We supply machine builders, who fit our handling units into assembly and packing machines and sell them on. They ask for a small six-axis industrial robot arm for loading parts between stations.

1. Reach 900 mm from the base's turning axis to the wrist centre. Payload 10 kg, its centre up to 80 mm ahead of the tool flange and 100 mm aside, handled at up to 2.5 g with gravity included.
2. Base and main arm axes at 200°/s or more, wrist axes at 280°/s or more. Repeatability ±0.05 mm.
3. The base turns through at least 300°; the tool tilts at least 100° each way. A full-speed run past the end of base travel may cost a cheap part, never a main one.
4. Mass 60 kg at most. Base 250 mm wide at most.
5. Builders' frames have four M10 threads on a 166 mm square and two 6 mm locating pins at (70, −95) and (−70, 95) from the base axis. Tool flange to ISO 9409-1-31.5.
6. Indoor use with dust and splashes, IP54.
7. At the forearm the builder needs eight signals, a network line, one direct air line and three switched double-acting air functions, all at 7 bar. He also needs an outside route of at least 20 mm bore for his own tool supply.
8. It runs from our existing cabinet: six 200 V servo outputs and 24 V. Every axis must hold when power fails.
9. Any motor can be changed at the user's site without taking the joints apart at their bearings.
10. 1,500 a year, at a works cost of 9,000 dollars at most.

We are a foundry and machine shop with our own assembly. Heat treatment of aluminium is bought in. Work longer than half a metre does not fit our machining centre; it goes on a router, which does not hold bearing fits.

---

**What the load asks of each axis**

Ten kilograms at 2.5 g is 250 N. If the flange stands 80 mm from the wrist centre, the load's centre is √(160² + 100²) = 189 mm from A5. That asks 47 Nm of A4 and A5, and 25 Nm of A6. At rest it is 18.5 and 9.8 Nm.

I divide the reach almost evenly: 25 mm from A1 to A2, a 455 mm link arm, and a forearm of 420 mm set 35 mm above the elbow. That gives 25 + 455 + 421 = 901 mm. Stretched out, the payload hangs 1,065 mm from A2 and asks 105 Nm at rest. I estimate the arm's own weight at another 95 Nm.

Repeatability settles the reducers. One arcminute of play at A1 moves the wrist 901 × 0.00029 = 0.26 mm, over twice the 0.1 mm band allowed. Ordinary planetary gearheads are cheaper but have play of that order, so all six axes get strain wave units.

| Axis | Motor | Ratio | Rated / peak Nm | °/s |
|---|---|---|---|---|
| A1 | 750 W | 101 | 180 / 390 | 300 |
| A2 | 750 W | 120 | 230 / 450 | 225 |
| A3 | 400 W | 120 | 125 / 215 | 225 |
| A4 | 100 W | 90 | 21 / 50 | 381 |
| A5 | 100 W | 100 | 22 / 50 | 311 |
| A6 | 100 W | 67 | 10 / 30 | 492 |

A2, for example, is 2.4 Nm × 120 × 0.8 = 230 Nm. The cost aim keeps this to three motor types, each with a spring-applied brake. A4 runs closest to its motor's speed: 381 / 6 × 90 = 5,715 rpm of 6,000.

**Keeping the middle of A1 free**

The harness has to pass A1. A motor on the axis would be simplest, but it blocks that way. I use a reducer with a 36 mm hollow shaft and drive it by a belt from a motor 74.7 mm away. Beside the axis, the motor would make a symmetrical base 2 × (75 + 40 + 10) = 250 mm wide, right at the limit. Behind the axis it shares a box with the connectors, and the base stays 213 mm wide. The reducer's bearing alone carries the arm: it allows 580 Nm of tilt, against an estimated 510.

The motor rises through a keyhole in the floor. Its plate slides under shoulder screws and disc springs, and two jack screws tension the belt from the rear box while the robot is bolted down.

**Shoulder and elbow**

A rod from the shoulder could drive A3 and take 3.2 kg of motor and reducer off the elbow. That saves 3.2 × 9.81 × 0.455 = 14 Nm at A2, but a parallelogram cannot turn past its dead points, and I want 276° at A3. So each motor lies on its own joint. At A2, reducer, adapter and motor stack to 57 + 9 + 100 = 166 mm across the shoulder.

A one-sided joint would save a cheek and a bearing, but A1's peak torque would reach the A2 reducer as tilt. With a thin ball bearing 128 mm away at the other cheek, the pair takes that torque as 390 / 0.128 = 3.0 kN each. The bearing's hollow carrier also lets the harness in and the motor out: the 114 mm adapter passes its 124 mm bore. At A3 an 87 mm adapter passes 104 mm. The elbow's near cheek is a separate casting, because its journal has to enter the bearing from the side.

**A short wrist**

An A6 motor in line with its reducer is tempting. Even if it reached back to the A5 axis, its 76 mm would push the flange 40 mm out, and A5 would see 250 N × 224 mm = 56 Nm, over its 50. Both wrist motors therefore lie across the forearm, 151.5 and 102 mm behind the wrist centre, with belts under the side covers. A6 goes on through a cross shaft and mitre gears. Tilting A5 also turns this drive, and the controller has to compensate.

The A4 motor lies lengthwise above the A3 motor and drives a second hollow reducer. The tool flange's two 4 mm dowels carry A6's peak: 30 Nm / (2 × 12.5 mm) = 1.2 kN each, or 95 MPa in shear.

**Castings for 1,500 a year**

Eight structural pieces are sand cast in A356, our own trade. Die casting would give thinner walls, but eight steel tools do not fit the cost aim at this volume. The castings go out for T6 and come back for milling. The link arm is 632 mm long, so it goes on the router, and its three seats are jig-ground afterwards.

Six covers are moulded in ABS. Four sit on foam gaskets, the two round caps directly on metal. The base's rear cover and plates and the forearm's socket plate get NBR. Plates are laser cut, which needs no tools. Pulleys are sintered, and one 20-tooth pulley serves four shafts. The tool flange, cross shaft and seal track are 42CrMo4, hardened and ground. Motors, reducers, bearings, belts, seals and valves are bought; the short motors and the reducers are made to order.

**Running past the end**

A lug on the column meets a polyurethane buffer on a 16 mm pin at ±170.5°. A1's peak puts 390 / 0.126 = 3.1 kN on it, about 30 mm above the pin's foot: 93 Nm over 402 mm³ is 231 MPa, elastic in S355. In an overrun the pin should bend at 10 to 16 kN, before the lug yields at 21 kN. A2, A3 and A5 have buffers at both ends.

**Harness and tool supply**

Loose PTFE cores and two air hoses run from the rear box through acetal sleeves at A1 and A4, and bend across the motor ends at A2 and A3. The forearm carries three 5/2 valves, a direct air outlet, and signal and network sockets. Outside, a conduit with a swivel at A2 and at least 25 mm of bore takes the builder's own supply.

**Building and servicing it**

The column goes on the base with its reducer, then the A1 motor comes up from below. The link arm, A2 drive, elbow, cheek, A4 ring, forearm and wrist follow. The harness is drawn in before the wrist motors and covers are fitted. Gauge cartridges on A1 to A5 and a pin gauge on A6 set the axes' zeros.

The A2 and A3 motors come out with the joint still bolted. Before that, with the link arm upright and the forearm level, an M8 × 16 screw is turned in by hand at each of the two joints, through a lug on one link into a thread in the next. Even the 200 Nm of the stretched arm and payload at rest would put only 200 / 0.099 = 2.0 kN on the screw at A2, or 55 MPa in shear and, 5 mm out from the thread, some 325 MPa in bending, which grade 10.9 bears. Both screws are to come with the robot but aren't in its parts list yet, and must be out again before it runs. For A4, six captive screws release forearm, ring, motor and belt as one unit.

**Check against the brief**

1. Reach met, 901 mm. At rest the 10 kg asks 9.8 of A6's 10 Nm, 60 of A3's 125 and, with the arm, an estimated 200 of A2's 230. It asks 18.5 of A4's 21 and A5's 22 Nm; the wrist's weight on top is to be worked out. At 2.5 g it asks 150 of A3's 215 Nm, to which the forearm's share must still be added. The wrist is to be calculated, then tested: the payload alone asks 47 of the 50 Nm of A4 and A5, the wrist's own weight and inertia come on top, and the A6 reducer's tilt rating is to be confirmed. At full stretch A2 is to be confirmed as well. There the payload asks 2.5 × 105 = 263 Nm. The arm's own parts lie nearer the axis, by estimate 0.6 m out on average, and feel 1 + 1.5 × 0.6 / 1.065 = 1.85 g, or 95 × 1.85 = 175 Nm. Together that is 438 of 450 Nm, too close for estimated weights, so until the first arm has been weighed the controller holds the payload to 2.2 g there, which asks 231 + 159 = 390 Nm. If it proves too heavy, A2 needs a larger reducer, and the shoulder grows wider and heavier with it. A1 is as close: 2.5 g with gravity included leaves 2.3 g sideways, which asks 245 Nm for the payload and some 130 for the arm, 375 of 390. The 2.2 g make it 321; a heavier arm needs a larger reducer here too.
2. Speeds met: 225°/s at the slowest main axis, 311°/s at the slowest wrist axis. Repeatability to be tested.
3. Travel met: 340° at the base, 120° each way at the tool. With A1 beyond 148°, A2 stops at 39° instead of 45° to clear the stop. Whether the sacrificial pin spares the main parts is to be tested.
4. Met: 52 kg, 213 mm.
5. Both interfaces met: 11 mm holes on a 166 mm square, 6 mm pin holes at (70, −95) and (−70, 95); seven M5 and a 5 mm pin hole on 31.5 mm, round a 20 mm bore.
6. IP54 to be tested.
7. Signals and bore met, with eight and 25 mm. The network line is wired through; its data rate beside the motor wires is to be tested. The air hoses hold 7 bar up to 60 °C; how warm they get beside the motors is to be tested. The outside route is missed over A2's full range: the conduit has no loop there, so a cable in it is bent too hard. A free loop must replace the swivel, its length and sweep to be worked out. Tool signals belong inside the arm.
8. The voltages are met, 200 V for six motors and 24 V; whether the cabinet gives A1 and A2 their 13 A peaks is to be confirmed. All six motors have brakes; their holding torque is to be confirmed.
9. Met for five motors. Those of A2 and A3 take their brakes out with them, and a slipped prop would drop the arm on the fitter, so a screw locks each of these two joints before its motor is loosened. An axis that no longer drives must first be brought to its lock in a sling, with its brake released and nobody beneath. The A5 and A6 motors take their brakes out too, so the tool comes off the flange before either is loosened; at rest it could swing the wrist with 18.5 Nm. For A4 it comes off too, and the forearm hangs in a sling before its six screws are loosened; with a dead motor it is rolled by hand to reach them, brake released. For the A1 motor the need is missed: the robot must be unbolted and lifted, and for that it needs lifting eyes on the column, and a stand to which its feet are bolted before anyone works beneath it. Where the eyes must sit for the robot to hang upright, and how wide the stand must be, are to be worked out. A new belt at A1 or A4 means drawing the harness back and setting that axis again.
10. Cost not worked out; it must be before release, with the machine hours for 1,500 a year. Shared motors and pulleys, sand castings and laser-cut plates serve it.

Three weak spots remain. The harness twists by 170° over 198 mm at A1 and 185° over 164 mm at A4, or 860 and 1,130°/m; these stretches wear first and need inspection, at intervals that a twisting test must set. The A2 buffers take an estimated 30 and 70 J of the loaded arm's 132 J at full speed, so after such an overrun the castings have met and the robot must be inspected. Some heavy places in the castings may not feed well, so the first ones are to be X-rayed there.

To the buyer: the model that follows shows the arm without the changes asked for under points 7 and 9. Nobody should lift an arm before those of point 9 exist, so they hold up its release. So do the loop of point 7 and the checks under point 1, because your tool supply and your load depend on them.

design.py (build123d, millimetres) builds the pieces and their assembly, and ends with product, the parts list, where each made piece names the folder of its shop programs. Its other words: bodies: what moves as one, the first standing still; joins: how the copies of a body hold; joints: a tree, each at 0 in the pose drawn; couples: gears, screws, belts and cables; order: each copy with the way it comes from, and how far; show: about six seconds of the product at work; stands: false if it is held, hung or bolted down; mounted: what a wall, door or bench holds; yearly: how many are made in a year; spec: the ratings, loads, sizes and flows of such a product; drives: what moves each axis; tools: tool points with their payload; harnesses: wires and cables with their ends, holds and runs, cut to length. Part 1 of 5:

FILE: design.py
"""Six-axis industrial arm: 901 mm reach, 10 kg payload."""
import math
from dataclasses import dataclass
from functools import cache

from build123d import *

# A side ("+Y", "-Z" ...) is the way a face looks. Places on it are (x, z) for Y, (x, y) for Z and (y, z) for X;
# a level is the third coordinate. An outline lists its corners anticlockwise, each with its radius.


def circle(pcd, count, at=(0, 0), start=0):
    """Places on a bolt circle."""
    return [polar(pcd / 2, start + 360 * k / count, at) for k in range(count)]


def polar(radius, angle, at=(0, 0)):
    return at[0] + radius * math.cos(math.radians(angle)), at[1] + radius * math.sin(math.radians(angle))


def grid(us, vs):
    return [(u, v) for u in us for v in vs]


def oblong(u0, u1, v0, v1, radius=0):
    return (u0, v0, radius), (u1, v0, radius), (u1, v1, radius), (u0, v1, radius)


def paired(*places):
    return [(way * u, v) for u, v in places for way in (1, -1)]


# ---- Axes
SHOULDER_X, SHOULDER_Z = 25, 400
LINK_LENGTH, ELBOW_OFFSET, FOREARM_LENGTH, FLANGE_REACH = 455, 35, 420, 80
CENTRE = (0, 0)
SHOULDER = (SHOULDER_X, SHOULDER_Z)  # A2 on the column
ELBOW = (0, LINK_LENGTH)  # A3 on the link arm
ROLL = (0, ELBOW_OFFSET)  # A4 on the elbow housing

# ---- Shop sizes
PITCH = {2.5: 0.45, 3: 0.5, 4: 0.7, 5: 0.8, 6: 1.0, 8: 1.25, 10: 1.0, 12: 1.0, 16: 1.5}  # M10 and up: the fine threads of fittings and sockets
COARSE = {10: 1.5}
CLEAR = {3: 3.4, 4: 4.5, 5: 5.5, 6: 6.6, 8: 9, 10: 11}
HEAD = {3: (5.5, 2.5), 4: (7, 3), 5: (8.5, 4), 6: (10, 5), 8: (13, 6), 10: (16, 8)}  # ISO 4762: head and key
KEY = {8: (2, 1), 14: (5, 2.3), 16: (5, 2.3), 26: (3, 1), 45: (6, 2)}  # shaft: width of its key, depth in the hub
DRAFT, STOCK, LEAD_IN, SLIP = 2, 2, 0.5, 0.04
PILOT_PLAY = 0.16  # of a pilot over 100 mm, which is set true before its screws are tightened
PILOT_FIT = 0.03  # H7/h7, off the reducers' pilots and hubs
# The reducer locates each joint. The support bearing opposite is fast in its housing, which is warmed to take it, and floats on its journal
RING_PRESS, RING_PLAY, RING_FLOAT = 0.03, 0.02, 0.3
SHAFT_PRESS = 0.008  # k5, on the cross shaft's ground seat
COVER_WALL, GASKET, GASKET_FITTED, GASKET_WIDTH = 2.5, 1, 0.8, 4.5
FOAM, FOAM_FITTED, COVER_FOOT = 2, 1.3, 1.2  # plastic covers seal on closed-cell foam, and stand on a foot of this wall round each screw
# A flanged compression limiter in each boss takes the screw's preload to the casting. Screw: bore, outside, flange
LIMITER, LIMITER_FLANGE, LIMITER_PRESS = {3: (3.2, 4.5, 6), 4: (4.3, 6, 7.5)}, 0.5, 0.05  # its knurl is not drawn
CASE_GAP, CASE_RELIEF = 1, 2  # a reducer's case turns this far from a machined face, and from that face's rim
GLAND_CORD, GLAND_DEPTH, GLAND_WIDTH = 1.5, 1.15, 2.1  # O-rings on spigots: 22 % squeeze, 73 % fill
FORK_FILLET = 5
SEAM_WIDTH, SEAM_DEPTH = 1.6, 0.8  # the vee lines across covers and castings


# ---- Drives
@dataclass(frozen=True)
class Motor:
    square: float
    corners: float
    length: float
    ear: float
    pilot: float
    pcd: float
    screw: int
    shaft: int
    shaft_length: float
    key: tuple  # from and to, along the shaft
    pilot_length: float = 4.5


@dataclass(frozen=True)
class Reducer:
    flange: float
    pilot: float
    nose: float  # from the hub's face to the flange
    thick: float
    pcd: float
    count: int
    screw: int
    hub: float
    hub_thick: float
    hub_pcd: float
    hub_count: int
    hub_screw: int
    shaft: int  # input shaft, or the bore for the motor's
    shaft_end: float = 0  # 0: the motor's shaft carries the wave generator
    bore: float = 0
    setback: float = 4
    bearing: float = 0  # outside of a main bearing that carries its joint alone
    cup: float = 0  # the flexspline, where it is wider than the hub
    start: float = 0  # of the flange's bolt circle
    pinned: bool = False  # two dowels stand opposite each other on the hub's bolt circle

    @property
    def length(self):
        return self.nose + self.thick

    @property
    def gear(self):
        return self.cup or self.hub

    @property
    def bolts(self):
        return circle(self.pcd, self.count, start=self.start)

    @property
    def hub_dowels(self):
        return circle(self.hub_pcd, 2, start=90) * self.pinned

    @property
    def hub_bolts(self):
        places = circle(self.hub_pcd, self.hub_count + len(self.hub_dowels), start=90 * self.pinned)
        return [p for p in places if p not in self.hub_dowels]


@dataclass(frozen=True)
class Pulley:
    teeth: int
    pitch: int
    bore: int
    width: float
    rim: float  # diameter of its one flange; a belt's two pulleys have theirs on opposite sides
    hub: float
    hub_length: float
    set_screw: tuple  # size and length

    @property
    def pitch_radius(self):
        return self.teeth * self.pitch / math.tau

    @property
    def radius(self):
        return round(self.pitch_radius - HTD[self.pitch][0], 2)

    @property
    def start(self):
        return self.hub_length + PULLEY_RIM

    @property
    def middle(self):
        return self.start + self.width / 2

    @property
    def length(self):
        return self.start + self.width


def belt_centres(length, a, b):
    free = length - math.pi * (a.pitch_radius + b.pitch_radius)
    return round((free + math.sqrt(free ** 2 - 8 * (a.pitch_radius - b.pitch_radius) ** 2)) / 4, 1)


# The motors are short ones built to order for the arm; their rotors give the rated torque at an air-gap shear of 15 to 20 kPa
LARGE_MOTOR = Motor(80, 104, 100, 8, 70, 90, 5, 16, 30, (14, 28))
MIDDLE_MOTOR = Motor(60, 80, 92, 6, 50, 70, 4, 14, 26, (13, 24))
SMALL_MOTOR = Motor(38, 49, 76, 5, 22, 43, 3, 8, 13, (5, 12), 2.5)
SOCKET_DEPTH, SOCKET_HEIGHT, SOCKET_BOX, SOCKET_PLACES = 0.58, 9, (-15, 13), (-8.5, 5)  # a motor's two sockets: share of its length, height, ends, middles
PLUG_ROOM = {"Micro-Fit 2x3": (10.2, 7.2), "JST PHD 2x4": (10, 5.2), "JST PHD 2x5": (12.2, 5.4), "JST PHD 2x6": (14.2, 5.4), "DF13 2x6": (9.6, 4.8)}
MOTOR_PLUGS = {"power": "Micro-Fit 2x3", "resolver": "JST PHD 2x6"}
SHAFT_SHOULDER, SHAFT_THREAD, END_WASHER = 3, (5, 12.5), (22, 3)  # centre hole to DIN 332; washer: diameter, thickness
# The reducers are ordered to these sizes, which follow catalogue units of the same gear size
# A1 and A4 stand on hollow hat-type units, whose main bearings allow 580 and 187 Nm of tilt; the payload at 2.5 g asks 510 and 140
A1_GEAR = Reducer(150, 128, 33, 14, 139, 12, 6, 98, 17, 82, 12, 6, 45, 37, 36, bearing=124)
A2_GEAR = Reducer(138, 113, 45, 12, 125, 12, 6, 80, 18, 55, 8, 8, 16)
A3_GEAR = Reducer(107, 86, 36, 10, 96, 10, 5, 62, 15, 42, 8, 8, 14)
A4_GEAR = Reducer(90, 90, 7, 25, 83, 8, 3, 63, 15, 37, 6, 5, 26, -44, 21, setback=7, bearing=77, start=22.5)
A5_GEAR = Reducer(70, 56, 21, 5, 63, 8, 3, 42, 9, 28, 8, 4, 8, -37, setback=3, cup=50, pinned=True)
A6_GEAR = Reducer(55, 55, 3, 24, 49, 6, 3, 34, 7.5, 12, 4, 4, 8, -54, setback=3)
# HTD 3M and 5M. Pitch: pitch line over the tips, radius and depth of a groove, belt's back, radius of the tips
HTD, HTD_FLARE = {3: (0.38, 0.91, 1.28, 1.2, 0.3), 5: (0.57, 1.56, 2.16, 1.7, 0.5)}, 7
PULLEY_RIM = 1.5
A1_PINION, A1_WHEEL = Pulley(32, 5, 16, 16, 55, 28, 3.5, (4, 6)), Pulley(40, 5, 45, 16, 67, 56, 4.5, (4, 6))
PINION, A6_PINION = Pulley(20, 3, 8, 7, 21.5, 13.5, 0.5, (3, 3)), Pulley(24, 3, 8, 7, 25.5, 13.5, 0.5, (3, 3))
A4_WHEEL = Pulley(36, 3, 26, 7, 37, 37, 0, (2.5, 2.5))
A1_BELT, A4_BELT, A5_BELT, A6_BELT = 330, 141, 363, 270
A1_BELT_WIDTH, BELT_WIDTH = 15, 6
A1_SPAN, A4_SPAN = belt_centres(A1_BELT, A1_PINION, A1_WHEEL), belt_centres(A4_BELT, PINION, A4_WHEEL)
A5_SPAN, A6_SPAN = belt_centres(A5_BELT, PINION, PINION), belt_centres(A6_BELT, A6_PINION, PINION)
A2_BEARING, A3_BEARING, A5_BEARING, SHAFT_BEARING = (130, 146, 8), (110, 126, 8), (50, 65, 7), (8, 19, 6)
A1_SEAL, A6_SEAL = (170, 190, 13), (40, 55, 7)
MITRE_MODULE, MITRE_TEETH, MITRE_FACE, MITRE_MOUNT, MITRE_HUB, MITRE_SCREW, MITRE_SCREW_AT = 1, 20, 4.5, 20, 16, (3, 3), 16
CLIP_REACH, CLIP_WALL, CLIP_FOOT, CLIP_WIDTH, CLIP_BOSS = 12, 1.2, 2, 10, 5
# Clips on the ends of the A2 and A3 motors, placed so that the harness flexes least: radius, angle, and the angle at which it runs
MOTOR_CLIPS = {LARGE_MOTOR: (25, -18, -10), MIDDLE_MOTOR: (29, -8, -35)}
LARGE_CLIP, MIDDLE_CLIP, SMALL_CLIP = 14, 13, 10

# ---- Base (origin: A1 at the floor)
BASE_TOP, BASE_WALL, BOX_WALL = 216, 10, 6
BASE_WAIST = ((104, -6), (103, 27), (99, 86), (98, 143), (100, 176), (104.5, 202))  # radius, z
BASE_RIM = (107.5, 222)
FOOT_HALF, FOOT_GAP, FOOT_TOP, FOOT_RADIUS, FOOT_PAD, FOOT_RELIEF, FOOT_SEAT = 104, 22, 28, 12, 55, 4, 20
FOOT_BOLTS = grid((-83, 83), (-83, 83))  # for M10
FOOT_SEAT_D, FOOT_SEAT_PCD = 100, 308
FOOT_PINS, FOOT_SEAM = [(70, -95), (-70, 95)], 10  # the two locating pins belong to the foundation plate
# The floor's opening is a keyhole, through which the A1 motor rises with its belt on the pinion
FLOOR_D, FLOOR_LEVEL, FLOOR_MOUTH, FLOOR_TOP, FLOOR_SHEET = 186, 11, 156, 19, 2
FLOOR_SLOT, FLOOR_TONGUE, FLOOR_PAD = oblong(-122, -40, -44, 44, 6), oblong(-136, -40, -FOOT_PAD, FOOT_PAD, 10), (-134, 53)  # pad: its end, half its width
FLOOR_SCREWS = [*[polar(86, a) for a in (30, 90, 145, -145, -90, -30)], *grid((-129,), (-34, 34))]
FLOOR_UNDER = FLOOR_LEVEL - GASKET_FITTED - FLOOR_SHEET
DECK_UNDER, DECK_SEAT, DECK_TOP, DECK_BORE, DECK_FACE = 157, 167, 170, 68, 122
POST_D, POST_LENGTH, POSTS, BASE_EARTH = 13, 30, [polar(54, a) for a in (45, 105, -105, -45)], (54, 0)
# The A1 motor plate slides on its posts under shoulder screws and disc springs, whose 3 kN hold it against 900 N.
# Two jack screws in its tabs bear on the rear posts, and tension the belt from the rear box
A1_PLATE, A1_BELT_Z, A1_SLIDE = 6, 140, 2
A1_MOTOR_Z = DECK_UNDER - POST_LENGTH - A1_PLATE
GUIDE, GUIDE_THREAD, GUIDE_HEAD = (8, 10), (6, 11), (13, 5.5)  # ISO 7379
DISC_SPRING, DISC_COUNT = (20, 8.2, 1, 1.55), 3  # outside, bore, thickness, free height
JACK_Y, JACK_Z, JACK_SCREW, JACK_ACCESS = POSTS[1][1], 145, (5, 25), 7
TAB_X, TAB_SIDES, TAB_TOP, TONGUE_HALF = -43, (45, 59), 151, 41
A1_PLATE_OUTLINE = ((-119, -TONGUE_HALF, 8), (-26, -TONGUE_HALF, 0), (-26, -TAB_SIDES[1], 0), (-12, -65, 20), (50, -49, 12),
                    (50, 49, 12), (-12, 65, 20), (-26, TAB_SIDES[1], 0), (-26, TONGUE_HALF, 0), (-119, TONGUE_HALF, 8))
BRACKET_SCREWS, AXIS_CLIP_Z = [(42, -8), (42, 8)], 50
TIE_POST, TIE_POST_LENGTH = (-47, 108), 25
BRACKET_SHEET, BRACKET_HALF, BRACKET_FOOT, BRACKET_LEG_X = 3, 18, 48, 20
MOTOR_BRACKET = (45, 13)  # a second bracket on the A2 motor's end holds the harness off its hot case
BOX_SECTION = ((0, 4, 200), (57, 17, 10), (90, 130, 150), (63, 202, 10), (0, 216, 230), (-63, 202, 10), (-90, 130, 150), (-57, 17, 10))
BOX_FACE, BOX_FRONT, REAR_FACE, REAR_WALL, PLATE_SHEET = -142, -45, -193, 5, 4
BOX_SCREWS, BOX_SCREW_SEAT = paired((51, 28), (72, 127), (55, 192)), -153
SCOOP = ((-215, 156, 0), (-160, 184, 45), (-142, 230, 0), (-215, 230, 0))
REAR_WINDOW = oblong(-46, 46, 32, 152, 8)
PLATE_OUTLINE = ((-50, 20, 6), (50, 20, 6), (62, 62, 20), (62, 162, 6), (-62, 162, 6), (-62, 62, 20))
PLATE_SCREWS = paired((36, 26), (54, 90), (54, 152))
POWER_SOCKET, POWER_SIZE, POWER_CUTOUT = (-20, 119), (48, 67), (30, 44)
POWER_CONTACTS = [*grid([4.5 * (k - 2.5) for k in range(6)], [5 * (k - 2) for k in range(6)]), (0, -16)]  # the last one is the earth
POWER_MOAT, POWER_CATCH = (3, 8), (2, 16, 3)  # the plug's hood dips into the moat, and its two latches snap under the catches
POWER_SCREWS = grid((POWER_SOCKET[0] - 15, POWER_SOCKET[0] + 15), (POWER_SOCKET[1] - 28, POWER_SOCKET[1] + 28))
DATA_SOCKET, SIGNAL_SOCKET, PROBE_SOCKET, NETWORK_SOCKET, EARTH_STUD = (24, 95), (24, 136), (-22, 70), (26, 46), (4, 68)
AIR_INLETS = [(-32, 45), (-12, 45)]
CARRIER_LEVEL, CARRIER_SHEET, CARRIER_SCREWS = -123, 3, paired((53, 57), (61, 160))
CARRIER_LUG = 7  # as thick as its screw goes in, so that the box's wall can feed it
CARRIER_OUTLINE = ((-50, 41, 5), (50, 41, 5), (59, 52, 5), (59, 146, 5), (66, 154, 5), (66, 166, 5), (44, 175, 5),
                   (-44, 175, 5), (-66, 166, 5), (-66, 154, 5), (-44, 151, 5), (-44, 72, 8), (-58, 63, 5), (-58, 52, 5))
COVER_EARTH, COVER_EARTH_LEVEL = (58, 108), -177
BOARD_POST, BOARD = 6, 1.6
BOARDS = {"resolver": ((3, 84), (92, 80)), "valve": ((-12, 152), (60, 44)), "memory": ((34, 150), (26, 36))}  # middle, size
# A1 stop: a polyurethane buffer on a ductile pin, which holds the drive's peak torque (3.1 kN) elastically. In an overrun at full speed (225 J)
# the pin bends at its foot, by some 40 degrees at 10 to 16 kN, and is then renewed; the column's lug yields at 21 kN
STOP_X, STOP_LENGTH, STOP_LEVEL, STOP_FOOT, STOP_TOP = -126, 22, 206, 226, 252
STOP_WIDTH, STOP_ANGLE = 70, 9.5  # at this angle from the rear the lug lies flat on the buffer
STOP_SCREWS, STOP_SCREW_SEAT, STOP_SLOT = [(STOP_X, -28), (STOP_X, 28)], 5, (17, 36)  # the block keeps the pin's foot down, and leaves the pin room to bend
STOP_PIN, STOP_PIN_FOOT, STOP_PIN_THREAD, STOP_WASHER = 16, (24, 24), (10, 15), (20, 3)
A2_BUFFER, MAIN_BUFFER, WRIST_BUFFER = (48, 10), (20, 4), (10, 2.5)
# Each A2 buffer stands in a cast well, in a channel that gives the link arm 4.5 mm of stroke at the buffer's outer edge
BUFFER_WELL, BUFFER_BOSS, BUFFER_CHANNEL = (56, 3), (66, 10), oblong(-46, 46, -36, 36, 8)

# ---- Mastering: on A1 to A5 the probe pushes the pin of a gauge cartridge into a 90 degree notch in the next link.
# They meet with A1 to A4 as drawn and A5 at 30 degrees. A6 is set by a two-pin gauge in the flange and the wrist's nose
GAUGE_THREAD, GAUGE_CAP, GAUGE_SEAT, NOTCH, NOTCH_PILOT = (6, 5), (9, 3), 10, 4.5, (2, 2.5)
A1_GAUGE_ANGLE, A1_GAUGE_Z, GAUGE_BLOCK, GAUGE_BLOCK_R = 150, 221, (12, 32, 20), 117
A1_GAUGE_R = 116  # the cartridge's seat: its tip stands 1 mm off the column's rim
GAUGE_BLOCK_SCREWS, GAUGE_BLOCK_SEAT, GAUGE_PAD = [(0, -11), (0, 11)], 13, oblong(-120, -84, 191, 210, 3)
A2_GAUGE, A2_GAUGE_LUG = polar(93, 135), oblong(SHOULDER_X - 76, SHOULDER_X - 35, SHOULDER_Z + 35, SHOULDER_Z + 96, 18)
A3_GAUGE, A3_GAUGE_LUG = (0, 81), tuple((x, LINK_LENGTH + z, r) for x, z, r in ((-27, 64, 2), (48, 50, 2), (52, 90, 12), (-13, 89, 8)))
GAUGE_LEVEL, NOTCH_PAD = 63, 13  # of A2 and A3
# Before the A2 or A3 motor is loosened, a screw through the same lug locks the joint as drawn; it is not fitted in service
A2_LOCK, A3_LOCK, LOCK_SCREW, LOCK_PAD, LOCK_DEPTH = (-55, 82), (36, 76), 8, 16, 9
A4_GAUGE, A4_GAUGE_LEVEL = (-299.5, 0), 51.5  # sunk, so that it rolls past the A3 buffer
A5_GAUGE_R, A5_GAUGE_LEVEL = 47, 41
A5_GAUGE, A6_GAUGE = polar(A5_GAUGE_R, -30), (30.5, 0)

# ---- Skins. A row is a section on the line between two points (x, z) of the side outline. Then: how far the faces at these two
# points fall away, the half width where they end, the width of the chamfer band, the half width at its crease and at the crown.
# Half widths
COLUMN_HEAD, COLUMN_LEAN = 88, 38
COLUMN_ROWS = (
    ((-88, 226), (76, 226), 16, 6, 79, 9, 87, 108),
    ((-88, 250), (75, 250), 16, 5, 79, 9, 87, 108),
    ((-88, 278), (72, 274), 15, 4, 80, 8, 88, 108),
    ((-88, 310), (70, 297), 12, 3, 81, 8, 90, 110),
    ((-87, 350), (75, 317), 9, 3, 82, 9, 92, 113),
    ((-79, 392), (83, 331), 6, 3, 82, 11, 94, 116),
    ((-63, 427), (89, 339), 4, 3, 82, 12, 95, 118),
    (polar(COLUMN_HEAD, 180 - COLUMN_LEAN, SHOULDER), polar(COLUMN_HEAD, -COLUMN_LEAN, SHOULDER), 3, 3, 82, 12, 95, 118))
LINK_ROWS = (
    ((-88, 0), (88, 0), 2, 2, 28, 8, 46, 54),
    ((-84, 35), (82, 35), 2, 2, 28, 8, 46, 54),
    ((-79, 79), (65, 79), 2, 2, 29, 7, 46, 54),
    ((-75, 128), (49, 128), 2, 2, 32, 7, 47, 55),
    ((-70, 190), (35, 190), 2, 2, 46, 6, 60, 70),
    ((-67, 255), (35, 255), 3, 3, 62, 5, 73, 85),
    ((-66, 320), (42, 320), 3, 3, 73, 5, 84, 98),
    ((-70, 382), (58, 382), 3, 3, 78, 6, 90, 107),
    ((-74, 425), (71, 425), 3, 3, 80, 6, 93, 110),
    ((-75, LINK_LENGTH), (75, LINK_LENGTH), 3, 3, 80, 6, 93, 110))
ELBOW_ROWS = (
    (polar(73, 150), polar(73, -30), 3, 3, 36, 7, 47, 54),
    ((-46, 64), (67, -31), 5, 3, 36, 7, 46, 54),
    ((-20, 84), (72, -27), 7, 4, 35, 7, 45, 54),
    ((14, 92), (78, -24), 8, 5, 34, 6, 43, 54),
    ((54, 92), (86, -21), 9, 8, 33, 5, 40, 54),
    ((96, 90), (96, -20), 10, 10, 32, 4, 37, 54))
FOREARM_ROWS = tuple(((x, half), (x, -half), fall, fall, *rest) for x, half, fall, *rest in (
    (-318, 55, 10, 32, 4, 37, 55), (-297, 55, 10, 32, 4, 37, 55), (-245, 56, 9, 41, 5, 47, 59), (-200, 56, 9, 46, 5, 52, 61),
    (-155, 55, 8, 48, 6, 54, 62), (-105, 53, 7, 49, 6, 55, 62), (-55, 46, 4, 50, 6, 56, 62), (0, 43, 3, 50, 6, 56, 62)))

# ---- Column (origin: A1 at the floor)
RIM_RADIUS, RIM_UNDER, RIM_TOP, SKIRT_UNDER, SKIRT_BORE = 109, 217, 244, 203, 150.5
WEAR_BORE, WEAR_PRESS, WEAR_UNDER, WEAR_LEAD = 162, 0.1, 193, (3, 8)  # the A1 seal's hardened track and its lead-in to DIN 3760
COLUMN_SEAT, COLUMN_FLOOR, COLUMN_WALL = DECK_SEAT + A1_GEAR.length, 228, 10
HUB_HALF, FORK_HALF = 55, 57  # at A2 and A3
COLLAR = ((-120, 230, 0), (-78, 230, 0), (-78, 298, 0), (-120, 298, 0))
RAMP = ((62, 230, 0), (120, 230, 0), (120, 246, 0), (88, 264, 40), (62, 296, 0))
LUG, LUG_HALF = ((100, 228, 0), (131, 228, 4), (131, 235, 4), (100, 255, 0)), 10
LUG_PLAN = ((102, -24, 0), (112, -LUG_HALF, 8), (140, -LUG_HALF, 0), (140, LUG_HALF, 0), (112, LUG_HALF, 8), (102, 24, 0))
SADDLE = ((-135, 296, 0), (19, 296, 60), (69, 275, 40), (135, 241, 0), (135, 510, 0), (-135, 510, 0))
COLUMN_FACE, TRUNNION_BORE, TRUNNION_FLANGE, TRUNNION_THICK, TRUNNION_PCD = -70, 146.5, 163, 5, 155
COLUMN_COVER = oblong(-130, 150, 249, 520)
COLUMN_COVER_SCREWS = [(-62, 263), (52, 263), (-64, 352)]
TRUNNION_COVER_SCREWS = [polar(68, a) for a in (15, 135)]
COLUMN_CLIP, COLUMN_EARTH, CLIP_POST = (27, 299), (-22, 301), 12
A1_SLEEVE, A1_SLEEVE_BORE, A1_SLEEVE_END = 34, 28, 129
SLEEVE_COLLAR, SLEEVE_PLAY = (3, 2), 0.2  # the collar, width and thickness, is trapped between casting and reducer
SHOULDER_CAP, ELBOW_CAP, CAP_PCD, CAP_GAP, HUB_WALL = 122, 126, 96, 0.5, 9
COLUMN_RAIL_UNDER = 268  # the rail's tab swings over the A1 stop's screw
COLUMN_RAIL_LEVEL, COLUMN_RAIL_SCREWS = 113, [(-10, COLUMN_RAIL_UNDER + 9), (-36, 308)]

# ---- Link arm and cheek (origin: A2)
LINK_WALL, LINK_HUB, A2_SEAT, A3_SEAT = 7, 170, 43, 44
A2_FACE, A3_FACE = A2_SEAT + A2_GEAR.nose, A3_SEAT + A3_GEAR.nose
A2_ADAPTER, A3_ADAPTER, ADAPTER_SPIGOT = 9, 7, 5.5
# An adapter lies inside its reducer's bolt ring, and comes out through the support bearing with the motor. O-rings on its spigot and on the motor's pilot,
# and the motor's shaft seal, close the grease room inside all screws. Diameter, screw, its circle
ADAPTERS = {A2_GEAR: (114, 5, 96), A3_GEAR: (87, 4, 74)}
PRESSURE_SHEET, PRESSURE_WIDTH = 3, 17  # steel rings that spread the hub screws' preload over the casting
CROTCH = ((-95, 280, 0), (17, 354.5, 3), (50, 247, 0), (110, 247, 0), (110, 560, 0), (-95, 560, 0))
CHEEK_FACE, CHEEK_WALL, CHEEK_SCREW_SEAT, SEAM_GAP = -56, 6, -62, 0.3
CHEEK_OUTLINE = ((-110, 236, 10), (0, 188, 130), (110, 228, 10), (110, 560, 10), (-110, 560, 10))
CHEEK_SCREWS, CHEEK_DOWELS, CHEEK_DOWEL = [(-51, 238), (19, 238), (-50, 294), (21, 294)], [(-53, 266), (22, 266)], (6, 16)
CHEEK_SLOT = (8, 2.5)  # length and corner radius: the cheek takes the rear dowel in a slot that points at the front one
CHEEK_WINDOW = oblong(-39, 8, 224, 304, 12)  # the joint round it is closed with flange sealant, which is not drawn
TEARDROP = ((-64, 519, 63), (-64, 385, 150), (-44, 337, 32), (6, 337, 48), (44, 381, 140), (64, 434, 100), (64, 519, 63))
TEARDROP_LEVEL, TEARDROP_LEDGE, TEARDROP_SEAM, LINK_SEAM = -85, 7, (ELBOW, -10), ((0, 70), 0)
TEARDROP_SCREWS = [polar(51, 50, ELBOW), polar(51, 140, ELBOW), (-48, 392), (29, 386), (-31, 350)]
# The cheek's clip goes down the tunnel on a strip, which gives the harness its free length across A3
CHEEK_CLIP, STRIP_SCREWS, STRIP_LEVEL, STRIP_WIDTH = (0, 299), [(0, 354), (0, 364)], -63, 10
CHEEK_EARTH, CHEEK_EARTH_LEVEL = (16, 372), -68
RAIL_LEVEL, RAIL_SHEET = 121, 6
RAIL_POSTS = [((0, 175), 50), ((0, 290), 25), ((0, 376), 12)]  # place, length

# ---- Elbow housing (origin: A3) and A4 ring
ELBOW_WALL, ELBOW_HUB, ELBOW_FACE, ELBOW_SCOOP = 4.5, 142, 90, ((65, 106), 33)
RING_D, RING_LENGTH, RING_SPIGOT, RING_SPIGOT_LENGTH, RING_WEB, RING_BORE = 110, 17.5, 86, 5, 9, 44
RING_PCD, RING_DOWEL, RING_DOWEL_AT = 100, (4, 12), (0, -49)
RING_SCREWS = [polar(RING_PCD / 2, 90 + way * a) for a in (55, 105, 155) for way in (1, -1)]
MOUTH_COLLAR, MOUTH_NOTCH = 10, oblong(-31, 23, ELBOW_OFFSET, 110)  # the collar centres the ring; the A4 motor passes its notch
SIGHT_ANGLE, SIGHT_LEVEL = -40, 5.5  # a plugged hole through which the A4 belt is inspected
MOTOR_PLATE, A4_PLATE_SCREWS, SLOT = 3, paired((27, 8), (25, -11)), 1
A4_BELT_LEVEL = PINION.middle - RING_SPIGOT_LENGTH
A4_PLATE_OUTLINE = ((-29, -23, 6), (29, -23, 6), (34, 21, 5), (20, 27, 3), (20, 46, 4), (-20, 46, 4), (-20, 27, 3), (-34, 21, 5))

# ---- Forearm and wrist (origin: wrist centre)
FOREARM_WALL, FOREARM_REAR, FOREARM_SIDE, FOREARM_ROOM, WRIST_FORK = 5, -312, 44, 38, 35.5
A4_FACE = ELBOW_FACE + RING_WEB + A4_GEAR.length - FOREARM_LENGTH
BULKHEAD, A4_SLEEVE, A4_SLEEVE_BORE = A4_FACE + 13, 20, 17
A4_SEAL_CORD, A4_SEAL_GROOVE, A4_SEAL_LEVEL, A4_SEAL_LAND = 1.8, (1.6, 2), FOREARM_REAR + 3.5, 90.6  # groove: depth, width
# With the long cover off, a key reaches each screw of the A4 ring through this hole as the forearm is rolled. The screws stay captive,
# and forearm, ring, motor and belt come off as one unit, still mastered
KEY_HOLE, KEY_HOLE_AT = 3.8, (RING_PCD / 2, 0)
FORK_ROOT, ROOT_PLUG = -60, (47, 7)
FORK_OUTLINE = ((-87, -70, 0), (60, -70, 0), (60, 70, 0), (-87, 70, 0), (FORK_ROOT, 28, 10), (FORK_ROOT, -28, 10))
SERVICE_WINDOW = oblong(BULKHEAD, -190, -28, 28, 7.5)
MOTOR_WINDOW, WRIST_PLATE, WRIST_PLATE_SCREWS = (21, -30, 21), (32, 24), grid((-26, 26), (-18, 18))
LONG_COVER, SHORT_COVER = oblong(-288, 70, -70, 70), oblong(-160, 70, -70, 70)
LONG_COVER_SCREWS, BULKHEAD_SCREW = [*grid((-205,), (-35, 35)), *grid((-28,), (-33, 33)), *grid((-110,), (-34, 34))], (-281.5, 0)
KIDNEY, KIDNEY_WIDTH, KIDNEY_DEPTH = [polar(15, a) for a in (115, 180, 245)], 11, 0.5  # a shallow recess in the long cover
KIDNEY_DOT, WRIST_SEAM, BAND_SEAM, BAND = 7, ((3, 0), 90), ((-256, 0), 90), 39  # the forearm's line crosses only its top and bottom bands
SHORT_COVER_SCREWS = [*grid((-147,), (-34, 34)), *grid((-28,), (-33, 33))]
USER_LEVEL, USER_SHEET, USER_OUTLINE, USER_WINDOW = 52, 4, oblong(-252, -160, -25, 25, 6), oblong(-243, -168, -19, 19, 6)
USER_SEAT = USER_LEVEL - GASKET_FITTED
USER_SCREWS, VALVE_SCREWS = grid((-247, -165), (-18, 18)), grid((-237, -205.5), (-10.5, 10.5))
VALVE_BLOCK, SILENCER, AIR_OUTLETS = (-241, -202.5, 14, 28), (-236, 0), grid((-228, -220, -212), (-7, 7))
VALVE_INLET, VALVE_PLUG = (-9, 33), (8, 32)
DIRECT_AIR, USER_SOCKETS = (-197, 0), [(-179, -9.5), (-179, 9.5)]
FINGER_SCOOP, FOREARM_CLIP, FOREARM_EARTH, FOREARM_CLIP_LEVEL = ((-225, 72), 58), (-224, -18), (-250, -14), -34
HOSE_D = 3
WRIST_D, WRIST_BARREL, WRIST_HALF, WRIST_NOSE, WRIST_BORE, WRIST_WEB = 67, 70, 34, -77, 36, 5
# The A5 hub's eight screws hold 50 Nm by friction at their least preload of 3 kN, and its two dowels 115 Nm more
A5_RING, A5_RING_SHEET, A5_DOWEL = (20, 35.5), 1.5, (5, 10)
A5_SEAT, A6_SEAT = 41, -36
A5_FACE, A6_FACE = A5_SEAT - A5_GEAR.nose, A6_SEAT - A6_GEAR.length
PULLEY_LEVEL, JOURNAL_NOSE, JOURNAL_LIP, JOURNAL_SCREWS = 47, 24, 54, circle(42, 4, start=45)
WRIST_BELT_LEVEL, SHAFT_COLLAR = PULLEY_LEVEL + PINION.middle, 11
SHAFT_BEARING_LEVELS = (JOURNAL_NOSE, PULLEY_LEVEL - SHAFT_BEARING[2])
SHAFT_SPACER = (8.1, SHAFT_COLLAR, PULLEY_LEVEL - JOURNAL_NOSE - 2 * SHAFT_BEARING[2])  # between the inner rings
# Tool flange to ISO 9409-1-31.5
FLANGE_D, FLANGE_PCD, FLANGE_BORE, FLANGE_BORE_DEPTH, FLANGE_PIN, FLANGE_THREAD = 40, 31.5, 20, 10, 5, 8
# Two dowels carry the A6 torque and clock the flange on its reducer; the second stands between two of the tool's threads
FLANGE_DOWEL, FLANGE_DOWELS = (4, 8), [polar(12.5, a) for a in (0, 157.5)]

# ---- Tool conduit
CONDUIT_D, CONDUIT_BORE, CONDUIT_RIB, CONDUIT_BALL = 33, 26, 13, 39
CLAMP_WIDTH, CLAMP_LENGTH, CLAMP_HALF, CLAMP_SCREW, CLAMP_SEAT = 56, 28, 21, 22, 10
CLAMP_GROOVES, CLAMP_GROOVE_PITCH, CLAMP_GROOVE, CLAMP_CATCH = 4, 7, 1.5, (6, 9)
COLUMN_CONDUIT_Y, LINK_CONDUIT_Y = COLUMN_RAIL_LEVEL + RAIL_SHEET + CLAMP_HALF, RAIL_LEVEL + RAIL_SHEET + CLAMP_HALF
CONDUIT_SEAM = 0.57  # share of the way from A2 to the first clamp
SWIVEL, STUB_LEAN = 40, 7  # between the two balls on A2; the stub leans clear of the A1 stop
SWIVEL_ROOM, SWIVEL_SPIGOT = 34, (29, 4)  # the inner ball's spigot turns in the outer ball's neck
COLUMN_CLAMP, REAR_CLAMP, LINK_CLAMPS = (SHOULDER_X, 307), (-95, 305), [(0, 125), (0, 320)]
COLUMN_RAIL = ((-109, 277, 3), (-81, 277, 3), (-81, 292, 3), (-26, 292, 3), (-26, COLUMN_RAIL_UNDER, 5), (8, COLUMN_RAIL_UNDER, 5), (8, 293, 3),
               (53, 293, 3), (53, 321, 3), (-81, 321, 3), (-81, 336, 3), (-109, 336, 3))
HOLDER_X, HOLDER_Z, HOLDER_Y, SHELF_Z, SHELF = 78, 585, 92, 552, (52, 104, 76)  # shelf: from and to in x, its edge in y
LINK_RAIL = ((104, 534, 0), (52, 534, 0), (20, 534, 0), (-18, 458, 60), (-18, 360, 3), (-28, 360, 6), (-28, 306, 3), (-14, 306, 3), (-14, 139, 3),
             (-28, 139, 3), (-28, 111, 3), (28, 111, 3), (28, 139, 3), (14, 139, 3), (14, 306, 3), (28, 306, 3), (28, 360, 6), (18, 360, 3),
             (18, 458, 60), (48, 514, 20), (104, 514, 5))
BRANCH_SCREWS = [(COLUMN_CLAMP[0] + CLAMP_SCREW, COLUMN_CLAMP[1] + z) for z in (-7, 7)]
REAR_CLAMP_SCREWS = [(REAR_CLAMP[0], REAR_CLAMP[1] + z) for z in (-CLAMP_SCREW, CLAMP_SCREW)]
LINK_CLAMP_SCREWS = paired(*[(CLAMP_SCREW, z) for x, z in LINK_CLAMPS])
SPARE_CLAMP_HOLES, SPARE_RAIL_HOLE = paired((CLAMP_SCREW, 346)), (REAR_CLAMP[0], 310)
HOLDER_LATCH = ((-41, -18, 0), (-41, -21, 0), (-6, -21, 2), (-6, -32, 0), (-3, -32, 0), (-3, -18, 5))
HOLDER_SCREWS = [(HOLDER_X - 14, HOLDER_Y), (HOLDER_X + 14, HOLDER_Y)]


# ======== Shapes and features

def way(side):
    return 1 if side[0] == "+" else -1


def spot(side, place, level):
    u, v = place
    return Vector({"X": (level, u, v), "Y": (u, level, v), "Z": (u, v, level)}[side[1]])


def seat(side, place, level, turn=0):
    """Where a piece sits whose z axis points to that side."""
    return Plane(spot(side, place, level), spot(side, (1, 0), 0), spot(side, CENTRE, way(side))).location * Rot(0, 0, turn)


def corners(outline, inset=0.0):
    """Start, middle and end of each corner's arc, with the outline moved inward by inset."""
    found = []
    for k, (u, v, radius) in enumerate(outline):
        here = Vector(u, v)
        come, go = (here - Vector(*outline[k - 1][:2])).normalized(), (Vector(*outline[(k + 1) % len(outline)][:2]) - here).normalized()
        half = math.atan2(come.cross(go).Z, come.dot(go)) / 2
        inward = Vector(0, 0, 1).cross(come + go).normalized()
        here += inward * (inset / math.cos(half))
        radius = max(radius - inset * math.copysign(1, half), 1) if radius else 0
        leg, rise = radius * abs(math.tan(half)), math.copysign(radius * (1 / math.cos(half) - 1), half)
        found.append([(p.X, p.Y) for p in (here - come * leg, here + inward * rise, here + go * leg)])
    return found


def contour(side, outline, level, inset=0.0):
    arcs = [[spot(side, p, level) for p in arc] for arc in corners(outline, inset)]
    edges = []
    for arc, after in zip(arcs, arcs[1:] + arcs[:1]):
        if (arc[2] - arc[0]).length > 1e-6:
            edges.append(Edge.make_three_point_arc(*arc))
        if (after[0] - arc[2]).length > 1e-6:
            edges.append(Edge.make_line(arc[2], after[0]))
    return Wire(edges)


def slope(angle):
    return math.tan(math.radians(angle))


def prism(side, outline, start, end, inset=0.0, draft=0.0):
    """An outline drawn from one level to another; with draft it narrows on the way."""
    first = contour(side, outline, start, inset)
    if draft:
        return Solid.make_loft([first, contour(side, outline, end, inset + abs(end - start) * slope(draft))], ruled=True)
    return Solid.extrude(Face(first), spot(side, CENTRE, end - start))


def parted(outline, half, draft=DRAFT):
    """A side outline drawn both ways from the parting at y = 0, with draft."""
    return Solid.make_loft([contour("+Y", outline, y, abs(y) * slope(draft)) for y in (-half, 0, half)], ruled=True)


def rod(side, place, d, start, end, draft=0.0):
    """A cylinder from one level to another; with draft it narrows on the way."""
    length = abs(end - start)
    plane = Plane(spot(side, place, start), spot(side, (1, 0), 0), spot(side, CENTRE, end - start))
    if draft:
        return Solid.make_cone(d / 2, max(d / 2 - length * slope(draft), 0), length, plane)
    return Solid.make_cylinder(d / 2, length, plane)


def spun(side, place, profile):
    """A profile of (radius, level) revolved about the axis through a place."""
    rim = Wire.make_polygon([spot(side, (place[0] + r, place[1]), level) for r, level in profile])
    return Solid.revolve(Face(rim), 360, Axis(spot(side, place, 0), spot(side, CENTRE, 1)))


def barrel(place, d, half):
    """A hub along y with draft both ways from the parting."""
    end = d / 2 - half * slope(DRAFT)
    return spun("+Y", place, [(0, -half), (end, -half), (d / 2, 0), (end, half), (0, half)])


def disc(place, d):
    return oblong(place[0] - d / 2, place[0] + d / 2, place[1] - d / 2, place[1] + d / 2, d / 2)


def skin_section(row, wall, half=False):
    """A link's section: crowned back and front, chamfer bands and crowned sides. With wall: the room inside."""
    first, second, fall_first, fall_second, edge, band, crease, crown = row
    a, b = spot("+Y", first, 0), spot("+Y", second, 0)
    along, reach = (b - a).normalized(), (b - a).length / 2 - wall
    edge, band, crease, crown = edge - 0.6 * wall, band - 0.35 * wall, crease - wall, crown - wall

    def at(u, y):
        return (a + b) / 2 + along * u + Vector(0, y, 0)

    edges = []
    for y in (1, -1):
        creases = []
        for u, fall in ((-1, fall_first), (1, fall_second))[half:]:
            shoulder = at(u * (reach - fall), y * edge)
            creases.append(u * (reach - fall - band))
            edges += [Edge.make_bezier(at(u * reach, 0), at(u * (reach - slope(DRAFT) * edge / 2), y * edge / 2), shoulder),
                      Edge.make_line(shoulder, at(creases[-1], y * crease))]
        if half:
            edges.append(Edge.make_bezier(at(creases[0], y * crease), at(creases[0] / 2, y * crown), at(0, y * crown)))
        else:
            edges.append(Edge.make_bezier(at(creases[0], y * crease), at(sum(creases) / 2, y * (2 * crown - crease)), at(creases[1], y * crease)))
    return Wire(edges + [Edge.make_line(at(0, -crown), at(0, crown))] * half)


@cache
def skin(rows, wall=0.0):
    """A link's body, lofted through its rows, with a round head wherever it ends on a joint's axis."""
    body = Solid.make_loft([skin_section(row, wall) for row in rows])
    middles = [(spot("+Y", row[0], 0) + spot("+Y", row[1], 0)) / 2 for row in rows]
    faces = [f for f in body.faces() if f.geom_type != GeomType.PLANE]
    for end, inner in ((0, 1), (-1, -2)):
        if any((middles[end] - spot("+Y", axis, 0)).length < 0.01 for axis in (CENTRE, SHOULDER, ELBOW)):
            pivot = Axis(middles[end], (spot("+Y", rows[end][1], 0) - middles[end]).cross(middles[end] - middles[inner]))
            head = Solid.revolve(Face(skin_section(rows[end], wall, half=True)), 180, pivot)
            faces += [f for f in head.faces() if f.geom_type != GeomType.PLANE]
        else:
            faces.append(Face(skin_section(rows[end], wall)))
    return Solid(Shell(faces)).fix()


@dataclass
class Facing:
    """All stock on one side is taken down to a level."""
    side: str
    floor: float

    def solids(self):
        return [prism(self.side, oblong(-700, 700, -700, 700), self.floor, self.floor + 30 * way(self.side))]


@dataclass
class Pocket:
    """An outline milled from top to floor; island is the place and diameter of a round that stays."""
    side: str
    outline: tuple
    top: float
    floor: float
    inset: float = 0
    island: tuple = None

    def solids(self):
        room = prism(self.side, self.outline, self.floor, self.top, self.inset)
        return [room - rod(self.side, *self.island, self.floor, self.top) if self.island else room]


@dataclass
class Bore:
    """A round seat; with spigot, the ring round a spigot of that diameter. mouth: the level of its lead-in chamfer."""
    side: str
    place: tuple
    d: float
    top: float
    floor: float
    mouth: float = None
    spigot: float = 0
    cutter: float = 18  # the largest end mill whose nut has room

    def solids(self):
        r, out = (self.spigot / 2, -LEAD_IN) if self.spigot else (self.d / 2, LEAD_IN)
        wall = [(r, self.floor), (r, self.top)]
        if self.mouth is not None:
            wall[1:] = [(r, self.mouth - LEAD_IN * way(self.side)), *dict.fromkeys([(r + out, self.mouth), (r + out, self.top)])]
        other = self.d / 2 if self.spigot else 0
        return [spun(self.side, self.place, [*wall, (other, self.top), (other, self.floor)])]


@dataclass
class Holes:
    """Holes of one size. kind: drill, sink (flat bottom), tap or ream; a blind tapped or reamed hole is drilled deeper."""
    side: str
    places: list
    d: float
    top: float
    floor: float
    kind: str = "drill"
    blind: bool = False
    unreamed: float = 1
    coarse: bool = False

    @property
    def pitch(self):
        return (COARSE if self.coarse else PITCH)[self.d]

    @property
    def drill(self):
        return round(self.d - self.pitch + 0.01, 1) if self.kind == "tap" else round(self.d - 0.2, 1) if self.kind == "ream" else self.d

    @property
    def overrun(self):
        return self.blind * (2 * self.pitch if self.kind == "tap" else self.unreamed if self.kind == "ream" else 0)

    def solids(self):
        down, r = -way(self.side), self.d / 2
        profile = [(0, self.top), (r, self.top), (r, self.floor), (0, self.floor)]
        if self.blind:
            bottom = self.floor + down * self.overrun
            profile[3:] = [(self.drill / 2, self.floor), (self.drill / 2, bottom), (0, bottom + down * self.drill / 2 * slope(31))]
        return [spun(self.side, place, list(dict.fromkeys(profile))) for place in self.places]


@dataclass
class SideCut:
    """Seats that a side-and-face cutter reaches from outside."""
    side: str
    places: list
    d: float
    top: float
    floor: float

    def solids(self):
        return [rod(self.side, place, self.d, self.top, self.floor) for place in self.places]


@dataclass
class Groove:
    """A groove in a bore, which a disc cutter reaches from inside."""
    side: str
    place: tuple
    d: float
    top: float
    floor: float

    def solids(self):
        return [rod(self.side, self.place, self.d, self.top, self.floor)]


def tapped(side, places, size, top, depth, blind=True):
    return Holes(side, places, size, top, top - way(side) * depth, "tap", blind)


def cut(*solids):
    add(list(solids), mode=Mode.SUBTRACT, clean=False)


def join(*solids):
    for solid in solids:
        add(solid, clean=False)


def keep(solid):
    add(solid, mode=Mode.INTERSECT, clean=False)


def machine(features):
    for feature in features:
        cut(*feature.solids())


def stock_box(x0, x1, z0, z1):
    """Trims stock and core prints with draft from the parting."""
    return parted(oblong(x0, x1, z0, z1), 160, 1.2)


def half_section(profile):
    """The sketch of a turned piece: (radius, z) corners, with a third number where one is chamfered."""
    with BuildSketch(Plane.XZ) as sketch:
        with BuildLine():
            Polyline(*chamfered(profile), close=True)
        make_face()
    return sketch.sketch


def chamfered(profile):
    points = []
    for k, (r, z, *size) in enumerate(profile):
        for other in (profile[k - 1], profile[(k + 1) % len(profile)]) if size else ():
            share = size[0] / math.dist((r, z), other[:2])
            points.append((r + (other[0] - r) * share, z + (other[1] - z) * share))
        points += [] if size else [(r, z)]
    return list(dict.fromkeys(points))

# ======== Castings: each is a form with stock, less its core, less what is machined.
# A heat treater brings them to T6 before they are machined. The forks' roots are filleted; the patternmaker's other fillets are left out

def seam(rows, at, angle, start=-110, end=110):
    """A fine line across a link's skin: through a place of the side outline, at an angle, from and to along it."""
    plane = Plane(Pos(spot("+Y", at, 0)) * Rot(0, -angle, 0))
    mouth, root = ((skin(rows, wall) & Face.make_rect(300, 300, plane)).face().outer_wire() for wall in (-SEAM_DEPTH, SEAM_DEPTH))
    flanks = Solid.make_loft([mouth.translate(-SEAM_WIDTH * plane.z_dir), root, mouth.translate(SEAM_WIDTH * plane.z_dir)], ruled=True)
    return plane * prism("+Y", oblong(start, end, 0.1 - SEAM_WIDTH, SEAM_WIDTH - 0.1), -130, 130) - flanks


def fork_room(outline, near, far, root):
    """The room between a fork's arms, rounded where they meet its root."""
    room = prism("+Y", outline, near, far)
    return room.fillet(FORK_FILLET, [edge for edge in room.edges() if edge.bounding_box().size.Y < 0.01 and root(edge.center())])


def radial(radius, angle, level):
    """A seat that looks outward from the z axis."""
    return Rot(0, 0, angle) * seat("+X", (0, level), radius)


def gauge_seat(side, place, level, wall):
    return [Holes(side, [place], GAUGE_SEAT, level + 5 * way(side), level, "sink"), tapped(side, [place], GAUGE_THREAD[0], level, wall, False)]


def lock_thread(place):
    """The faced pad and the thread that take a joint's lock screw."""
    return [Bore("+Y", place, LOCK_PAD + 4, HUB_HALF + STOCK + 1, HUB_HALF), tapped("+Y", [place], LOCK_SCREW, HUB_HALF, LOCK_DEPTH)]


NOTCH_HOLE = Holes("+Z", [CENTRE], NOTCH_PILOT[0], 0, -NOTCH_PILOT[1], blind=True)
NOTCHES = {"A1": radial(RIM_RADIUS, A1_GAUGE_ANGLE, A1_GAUGE_Z), "A2": seat("+Y", A2_GAUGE, HUB_HALF), "A3": seat("+Y", A3_GAUGE, HUB_HALF),
           "A4": radial(A4_GEAR.flange / 2, 90, A4_GAUGE[0] - A4_FACE), "A5": seat("+Y", (0, -A5_GAUGE_R), WRIST_D / 2)}
GAUGE_PLACE = Rot(0, 0, A1_GAUGE_ANGLE) * Pos(GAUGE_BLOCK_R, 0, STOP_LEVEL)


def notch(axis):
    cut(NOTCHES[axis] * spun("+Z", CENTRE, [(0, -NOTCH / 2), (NOTCH / 2 + 1, 1), (0, 1)]))
    cut(NOTCHES[axis] * NOTCH_HOLE.solids()[0])


def vee(out, level):
    """The section of a fine line in a face that lies so far out."""
    return [(out - SEAM_DEPTH, level), (out + SEAM_DEPTH, level - SEAM_WIDTH), (out + SEAM_DEPTH, level + SEAM_WIDTH)]


@cache
def base_form():
    with BuildPart() as feet:
        with BuildSketch(Plane.XY.offset(-10)):
            RectangleRounded(2 * FOOT_HALF + 6, 2 * FOOT_HALF, FOOT_RADIUS + 3)
        extrude(amount=50)
        keep(Compound([parted(oblong(*xs, -8, FOOT_TOP + 1), 110, 1.2) for xs in ((FOOT_GAP - 2, FOOT_HALF + 2), (-FOOT_HALF - 2, 2 - FOOT_GAP))]))
        cut(*[prism("+X", [(hand * y, z, 0) for y, z in vee(FOOT_HALF, FOOT_SEAM)], -120, 120) for hand in (1, -1)])
    with BuildPart() as form:
        with BuildSketch(Plane.XZ):
            with BuildLine():
                Spline(*BASE_WAIST)
                Polyline(BASE_WAIST[-1], BASE_RIM, (0, BASE_RIM[1]), (0, BASE_WAIST[0][1]), BASE_WAIST[0])
            make_face()
        revolve(axis=Axis.Z)
        cut(spun("+Z", CENTRE, vee(*BASE_WAIST[-1])))
        join(prism("-X", BOX_SECTION, BOX_FRONT, BOX_FACE - 8), feet.part, prism("+Y", GAUGE_PAD, 0, 78, 0, 1.2))
        join(parted(oblong(FLOOR_PAD[0], -60, FLOOR_LEVEL - STOCK - 1, FLOOR_TOP + 2), FLOOR_PAD[1], 1.2))
        keep(stock_box(BOX_FACE - 4, 130, -4.5, BASE_TOP + 4.5))
    return form.part


@cache
def base_core():
    mouth, neck, top = FLOOR_MOUTH / 2, DECK_BORE / 2 - STOCK, A1_SEAL[1] / 2 - 3
    waist = [(r - BASE_WALL, z) for r, z in BASE_WAIST[1:4]]
    nose = A1_GEAR.pilot / 2
    with BuildPart() as slot:
        join(prism("+Z", FLOOR_SLOT, -40, FLOOR_TOP + 6))
        keep(parted(oblong(FLOOR_SLOT[0][0] + 0.1, 0, -50, 50), 50, 1.2))
    with BuildPart() as core:
        join(prism("-X", BOX_SECTION, BOX_FRONT, BOX_FACE - 40, BOX_WALL))
        cut(rod("+Z", CENTRE, 2 * top + 18, DECK_UNDER - STOCK - 1, 230))
        cut(prism("+Z", oblong(BOX_FACE - 6, -90, -37, 37), STOP_LEVEL - STOP_PIN_FOOT[1] - 4, 230))  # pad round the stop pin's foot
        cut(prism("+Z", oblong(BOX_FACE - 5, -89, -48, 48), STOP_LEVEL - BOX_WALL, 231))
        cut(prism("+Y", GAUGE_PAD, 0, 78))
        cut(*[rod("-X", p, 17, BOX_FACE - 6, BOX_FACE + 15) for p in BOX_SCREWS])
        cut(*[prism("-X", oblong(*sorted((y - math.copysign(7, y), 1.5 * y)), z - 7, z + 7, 6), CARRIER_LEVEL - STOCK, CARRIER_LEVEL + CARRIER_LUG) for y, z in CARRIER_SCREWS])
        cut(prism("+Z", FLOOR_TONGUE, 0, FLOOR_TOP))
        join(slot.part)
        join(spun("+Z", CENTRE, [(0, -40), (mouth, -40), (mouth, FLOOR_TOP), (waist[0][0] - 4, FLOOR_TOP), *waist, (waist[-1][0] - 6, DECK_UNDER - STOCK),
                                 (neck, DECK_UNDER - STOCK), (neck, DECK_TOP + STOCK), (nose + 1, DECK_TOP + STOCK), (nose + 1, DECK_TOP),
                                 (top - 4, DECK_TOP), (top, DECK_TOP + 4), (top, 260), (0, 260)]))
        keep(stock_box(BOX_FACE - 30, 130, -30, BASE_TOP + 30))
    return core.part


def case_relief(side, place, gear, face):
    """The ring that faces a reducer's turning case."""
    floor = face + way(side) * (gear.setback - CASE_GAP)
    return Bore(side, place, gear.pilot + 2 * CASE_RELIEF, floor + way(side) * (STOCK + 1), floor, cutter=16)


BASE_CUTS = [
    Facing("-Z", 0),
    Pocket("-Z", oblong(-160, 120, -FOOT_PAD, FOOT_PAD, 10), 0, FOOT_RELIEF),
    Pocket("-Z", oblong(-FOOT_PAD, FOOT_PAD, -120, 120, 10), 0, FOOT_RELIEF),
    Bore("-Z", CENTRE, FLOOR_D, 0, FLOOR_LEVEL),
    Pocket("-Z", FLOOR_TONGUE, 0, FLOOR_LEVEL),
    Bore("-Z", CENTRE, DECK_FACE, DECK_UNDER - STOCK - 1, DECK_UNDER),
    SideCut("-Z", circle(FOOT_SEAT_PCD, 4, start=45), FOOT_SEAT_D, FOOT_SEAT, FOOT_SEAT + 10),
    Holes("-Z", FOOT_BOLTS, CLEAR[10], 0, FOOT_SEAT),
    Holes("-Z", FOOT_PINS, 6, 0, 11, "ream", True),
    tapped("-Z", FLOOR_SCREWS, 4, FLOOR_LEVEL, FLOOR_TOP - FLOOR_LEVEL, False),
    Facing("+Z", BASE_TOP),
    Bore("+Z", CENTRE, A1_SEAL[1], BASE_TOP, BASE_TOP - A1_SEAL[2], BASE_TOP),
    case_relief("+Z", CENTRE, A1_GEAR, DECK_SEAT),
    Bore("+Z", CENTRE, A1_GEAR.hub, DECK_TOP + 1, DECK_SEAT, DECK_TOP),
    Bore("+Z", CENTRE, DECK_BORE, DECK_SEAT, DECK_UNDER - 1),
    Pocket("+Z", oblong(STOP_X - 12, -68, -70, 92, 10), 213, STOP_LEVEL, island=(CENTRE, 2 * BASE_RIM[0])),
    Holes("+Z", [(STOP_X, 0)], STOP_PIN_FOOT[0], STOP_LEVEL, STOP_LEVEL - STOP_PIN_FOOT[1], "sink"),
    Holes("+Z", A1_GEAR.hub_bolts, CLEAR[A1_GEAR.hub_screw], DECK_SEAT, DECK_UNDER),
    tapped("+Z", POSTS, 6, DECK_TOP, DECK_TOP - DECK_UNDER, False),
    tapped("+Z", [BASE_EARTH], 4, DECK_TOP, DECK_TOP - DECK_UNDER, False),
    tapped("+Z", STOP_SCREWS, 6, STOP_LEVEL, 17),
    tapped("+Z", [tuple((GAUGE_PLACE * Pos(*p)).position)[:2] for p in GAUGE_BLOCK_SCREWS], 4, STOP_LEVEL, 8),
    Facing("-X", BOX_FACE),
    Pocket("-X", CARRIER_OUTLINE, CARRIER_LEVEL - STOCK - 1, CARRIER_LEVEL, -1),
    tapped("-X", BOX_SCREWS, 4, BOX_FACE, 10.5),
    tapped("-X", CARRIER_SCREWS, 4, CARRIER_LEVEL, CARRIER_LUG, False),
]


def make_base():
    with BuildPart() as base:
        join(base_form())
        cut(base_core())
        machine(BASE_CUTS)
    return base.part


REAR_JOINT, REAR_SEAT = BOX_FACE - GASKET_FITTED, REAR_FACE + GASKET_FITTED


@cache
def rear_cover_form():
    with BuildPart() as form:
        join(prism("-X", BOX_SECTION, REAR_JOINT + STOCK, REAR_FACE - STOCK, 0, DRAFT))
        cut(prism("+Y", SCOOP, -100, 100))
    return form.part


@cache
def rear_cover_core():
    with BuildPart() as core:
        join(*[prism("-X", BOX_SECTION, REAR_JOINT + STOCK, end, REAR_WALL, DRAFT) for end in (REAR_FACE + 7, REAR_JOINT + 25)])
        cut(prism("+Y", SCOOP, -100, 100, -REAR_WALL))
        cut(*[rod("-X", p, 17, REAR_JOINT + STOCK + 0.5, REAR_FACE, -DRAFT) for p in BOX_SCREWS])
        cut(rod("-X", COVER_EARTH, 13, COVER_EARTH_LEVEL + STOCK, REAR_FACE, -DRAFT))
        join(prism("-X", REAR_WINDOW, REAR_FACE + 8, REAR_FACE - 15, -0.3, DRAFT))
    return core.part


REAR_COVER_CUTS = [
    Facing("+X", REAR_JOINT),
    Holes("+X", BOX_SCREWS, CLEAR[4], REAR_JOINT, BOX_SCREW_SEAT),
    Holes("+X", [COVER_EARTH], 14, COVER_EARTH_LEVEL + STOCK + 1, COVER_EARTH_LEVEL, "sink"),
    tapped("+X", [COVER_EARTH], 4, COVER_EARTH_LEVEL, 8),
    Facing("-X", REAR_SEAT),
    Holes("-X", BOX_SCREWS, 8, REAR_FACE, BOX_SCREW_SEAT, "sink"),
    tapped("-X", PLATE_SCREWS, 4, REAR_SEAT, 7 - GASKET_FITTED, False),
]


def make_rear_cover():
    with BuildPart() as cover:
        join(rear_cover_form())
        cut(rear_cover_core())
        machine(REAR_COVER_CUTS)
    return cover.part


def on_edge(outline, k, distance):
    """A seat on the face that an outline's edge leaves, so far from its first corner."""
    start, end = (spot("+Y", outline[n % len(outline)][:2], 0) for n in (k, k + 1))
    along = (end - start).normalized()
    return Location(Plane(start + along * distance, along, along.cross(Vector(0, 1, 0))))


# Buffers are met a degree or so beyond both ends of an axis' range. Those of A3 take the elbow housing and its ring, however the forearm is rolled
A2_STOPS = [Pos(-79, 0, 290.5) * Rot(0, -6, 0), Pos(77, 0, 263) * Rot(0, 27, 0)]
A3_STOPS = [on_edge(CROTCH, 0, 92), on_edge(CROTCH, 1, 14)]
A5_STOPS = [on_edge(FORK_OUTLINE, 3, 37), on_edge(FORK_OUTLINE, 5, 13)]
STOP_HOLE = tapped("+Z", [CENTRE], 4, 0, 12)


def stop_holes(stops):
    cut(*[place * STOP_HOLE.solids()[0] for place in stops])


def hub_seat(side, place, gear, face):
    """The pilot that takes a reducer's hub."""
    mouth = face + way(side) * min(gear.setback - CASE_GAP, 3)
    return Bore(side, place, gear.hub, mouth + way(side), face, mouth)


def sleeve_seat(side, d, face, end):
    """The bore of a cable sleeve, and the recess for its collar."""
    floor = face - way(side) * (SLEEVE_COLLAR[1] + SLEEVE_PLAY / 2)
    return [Bore(side, CENTRE, d + 2 * SLEEVE_COLLAR[0] + 1, face, floor), Bore(side, CENTRE, d, floor, end)]
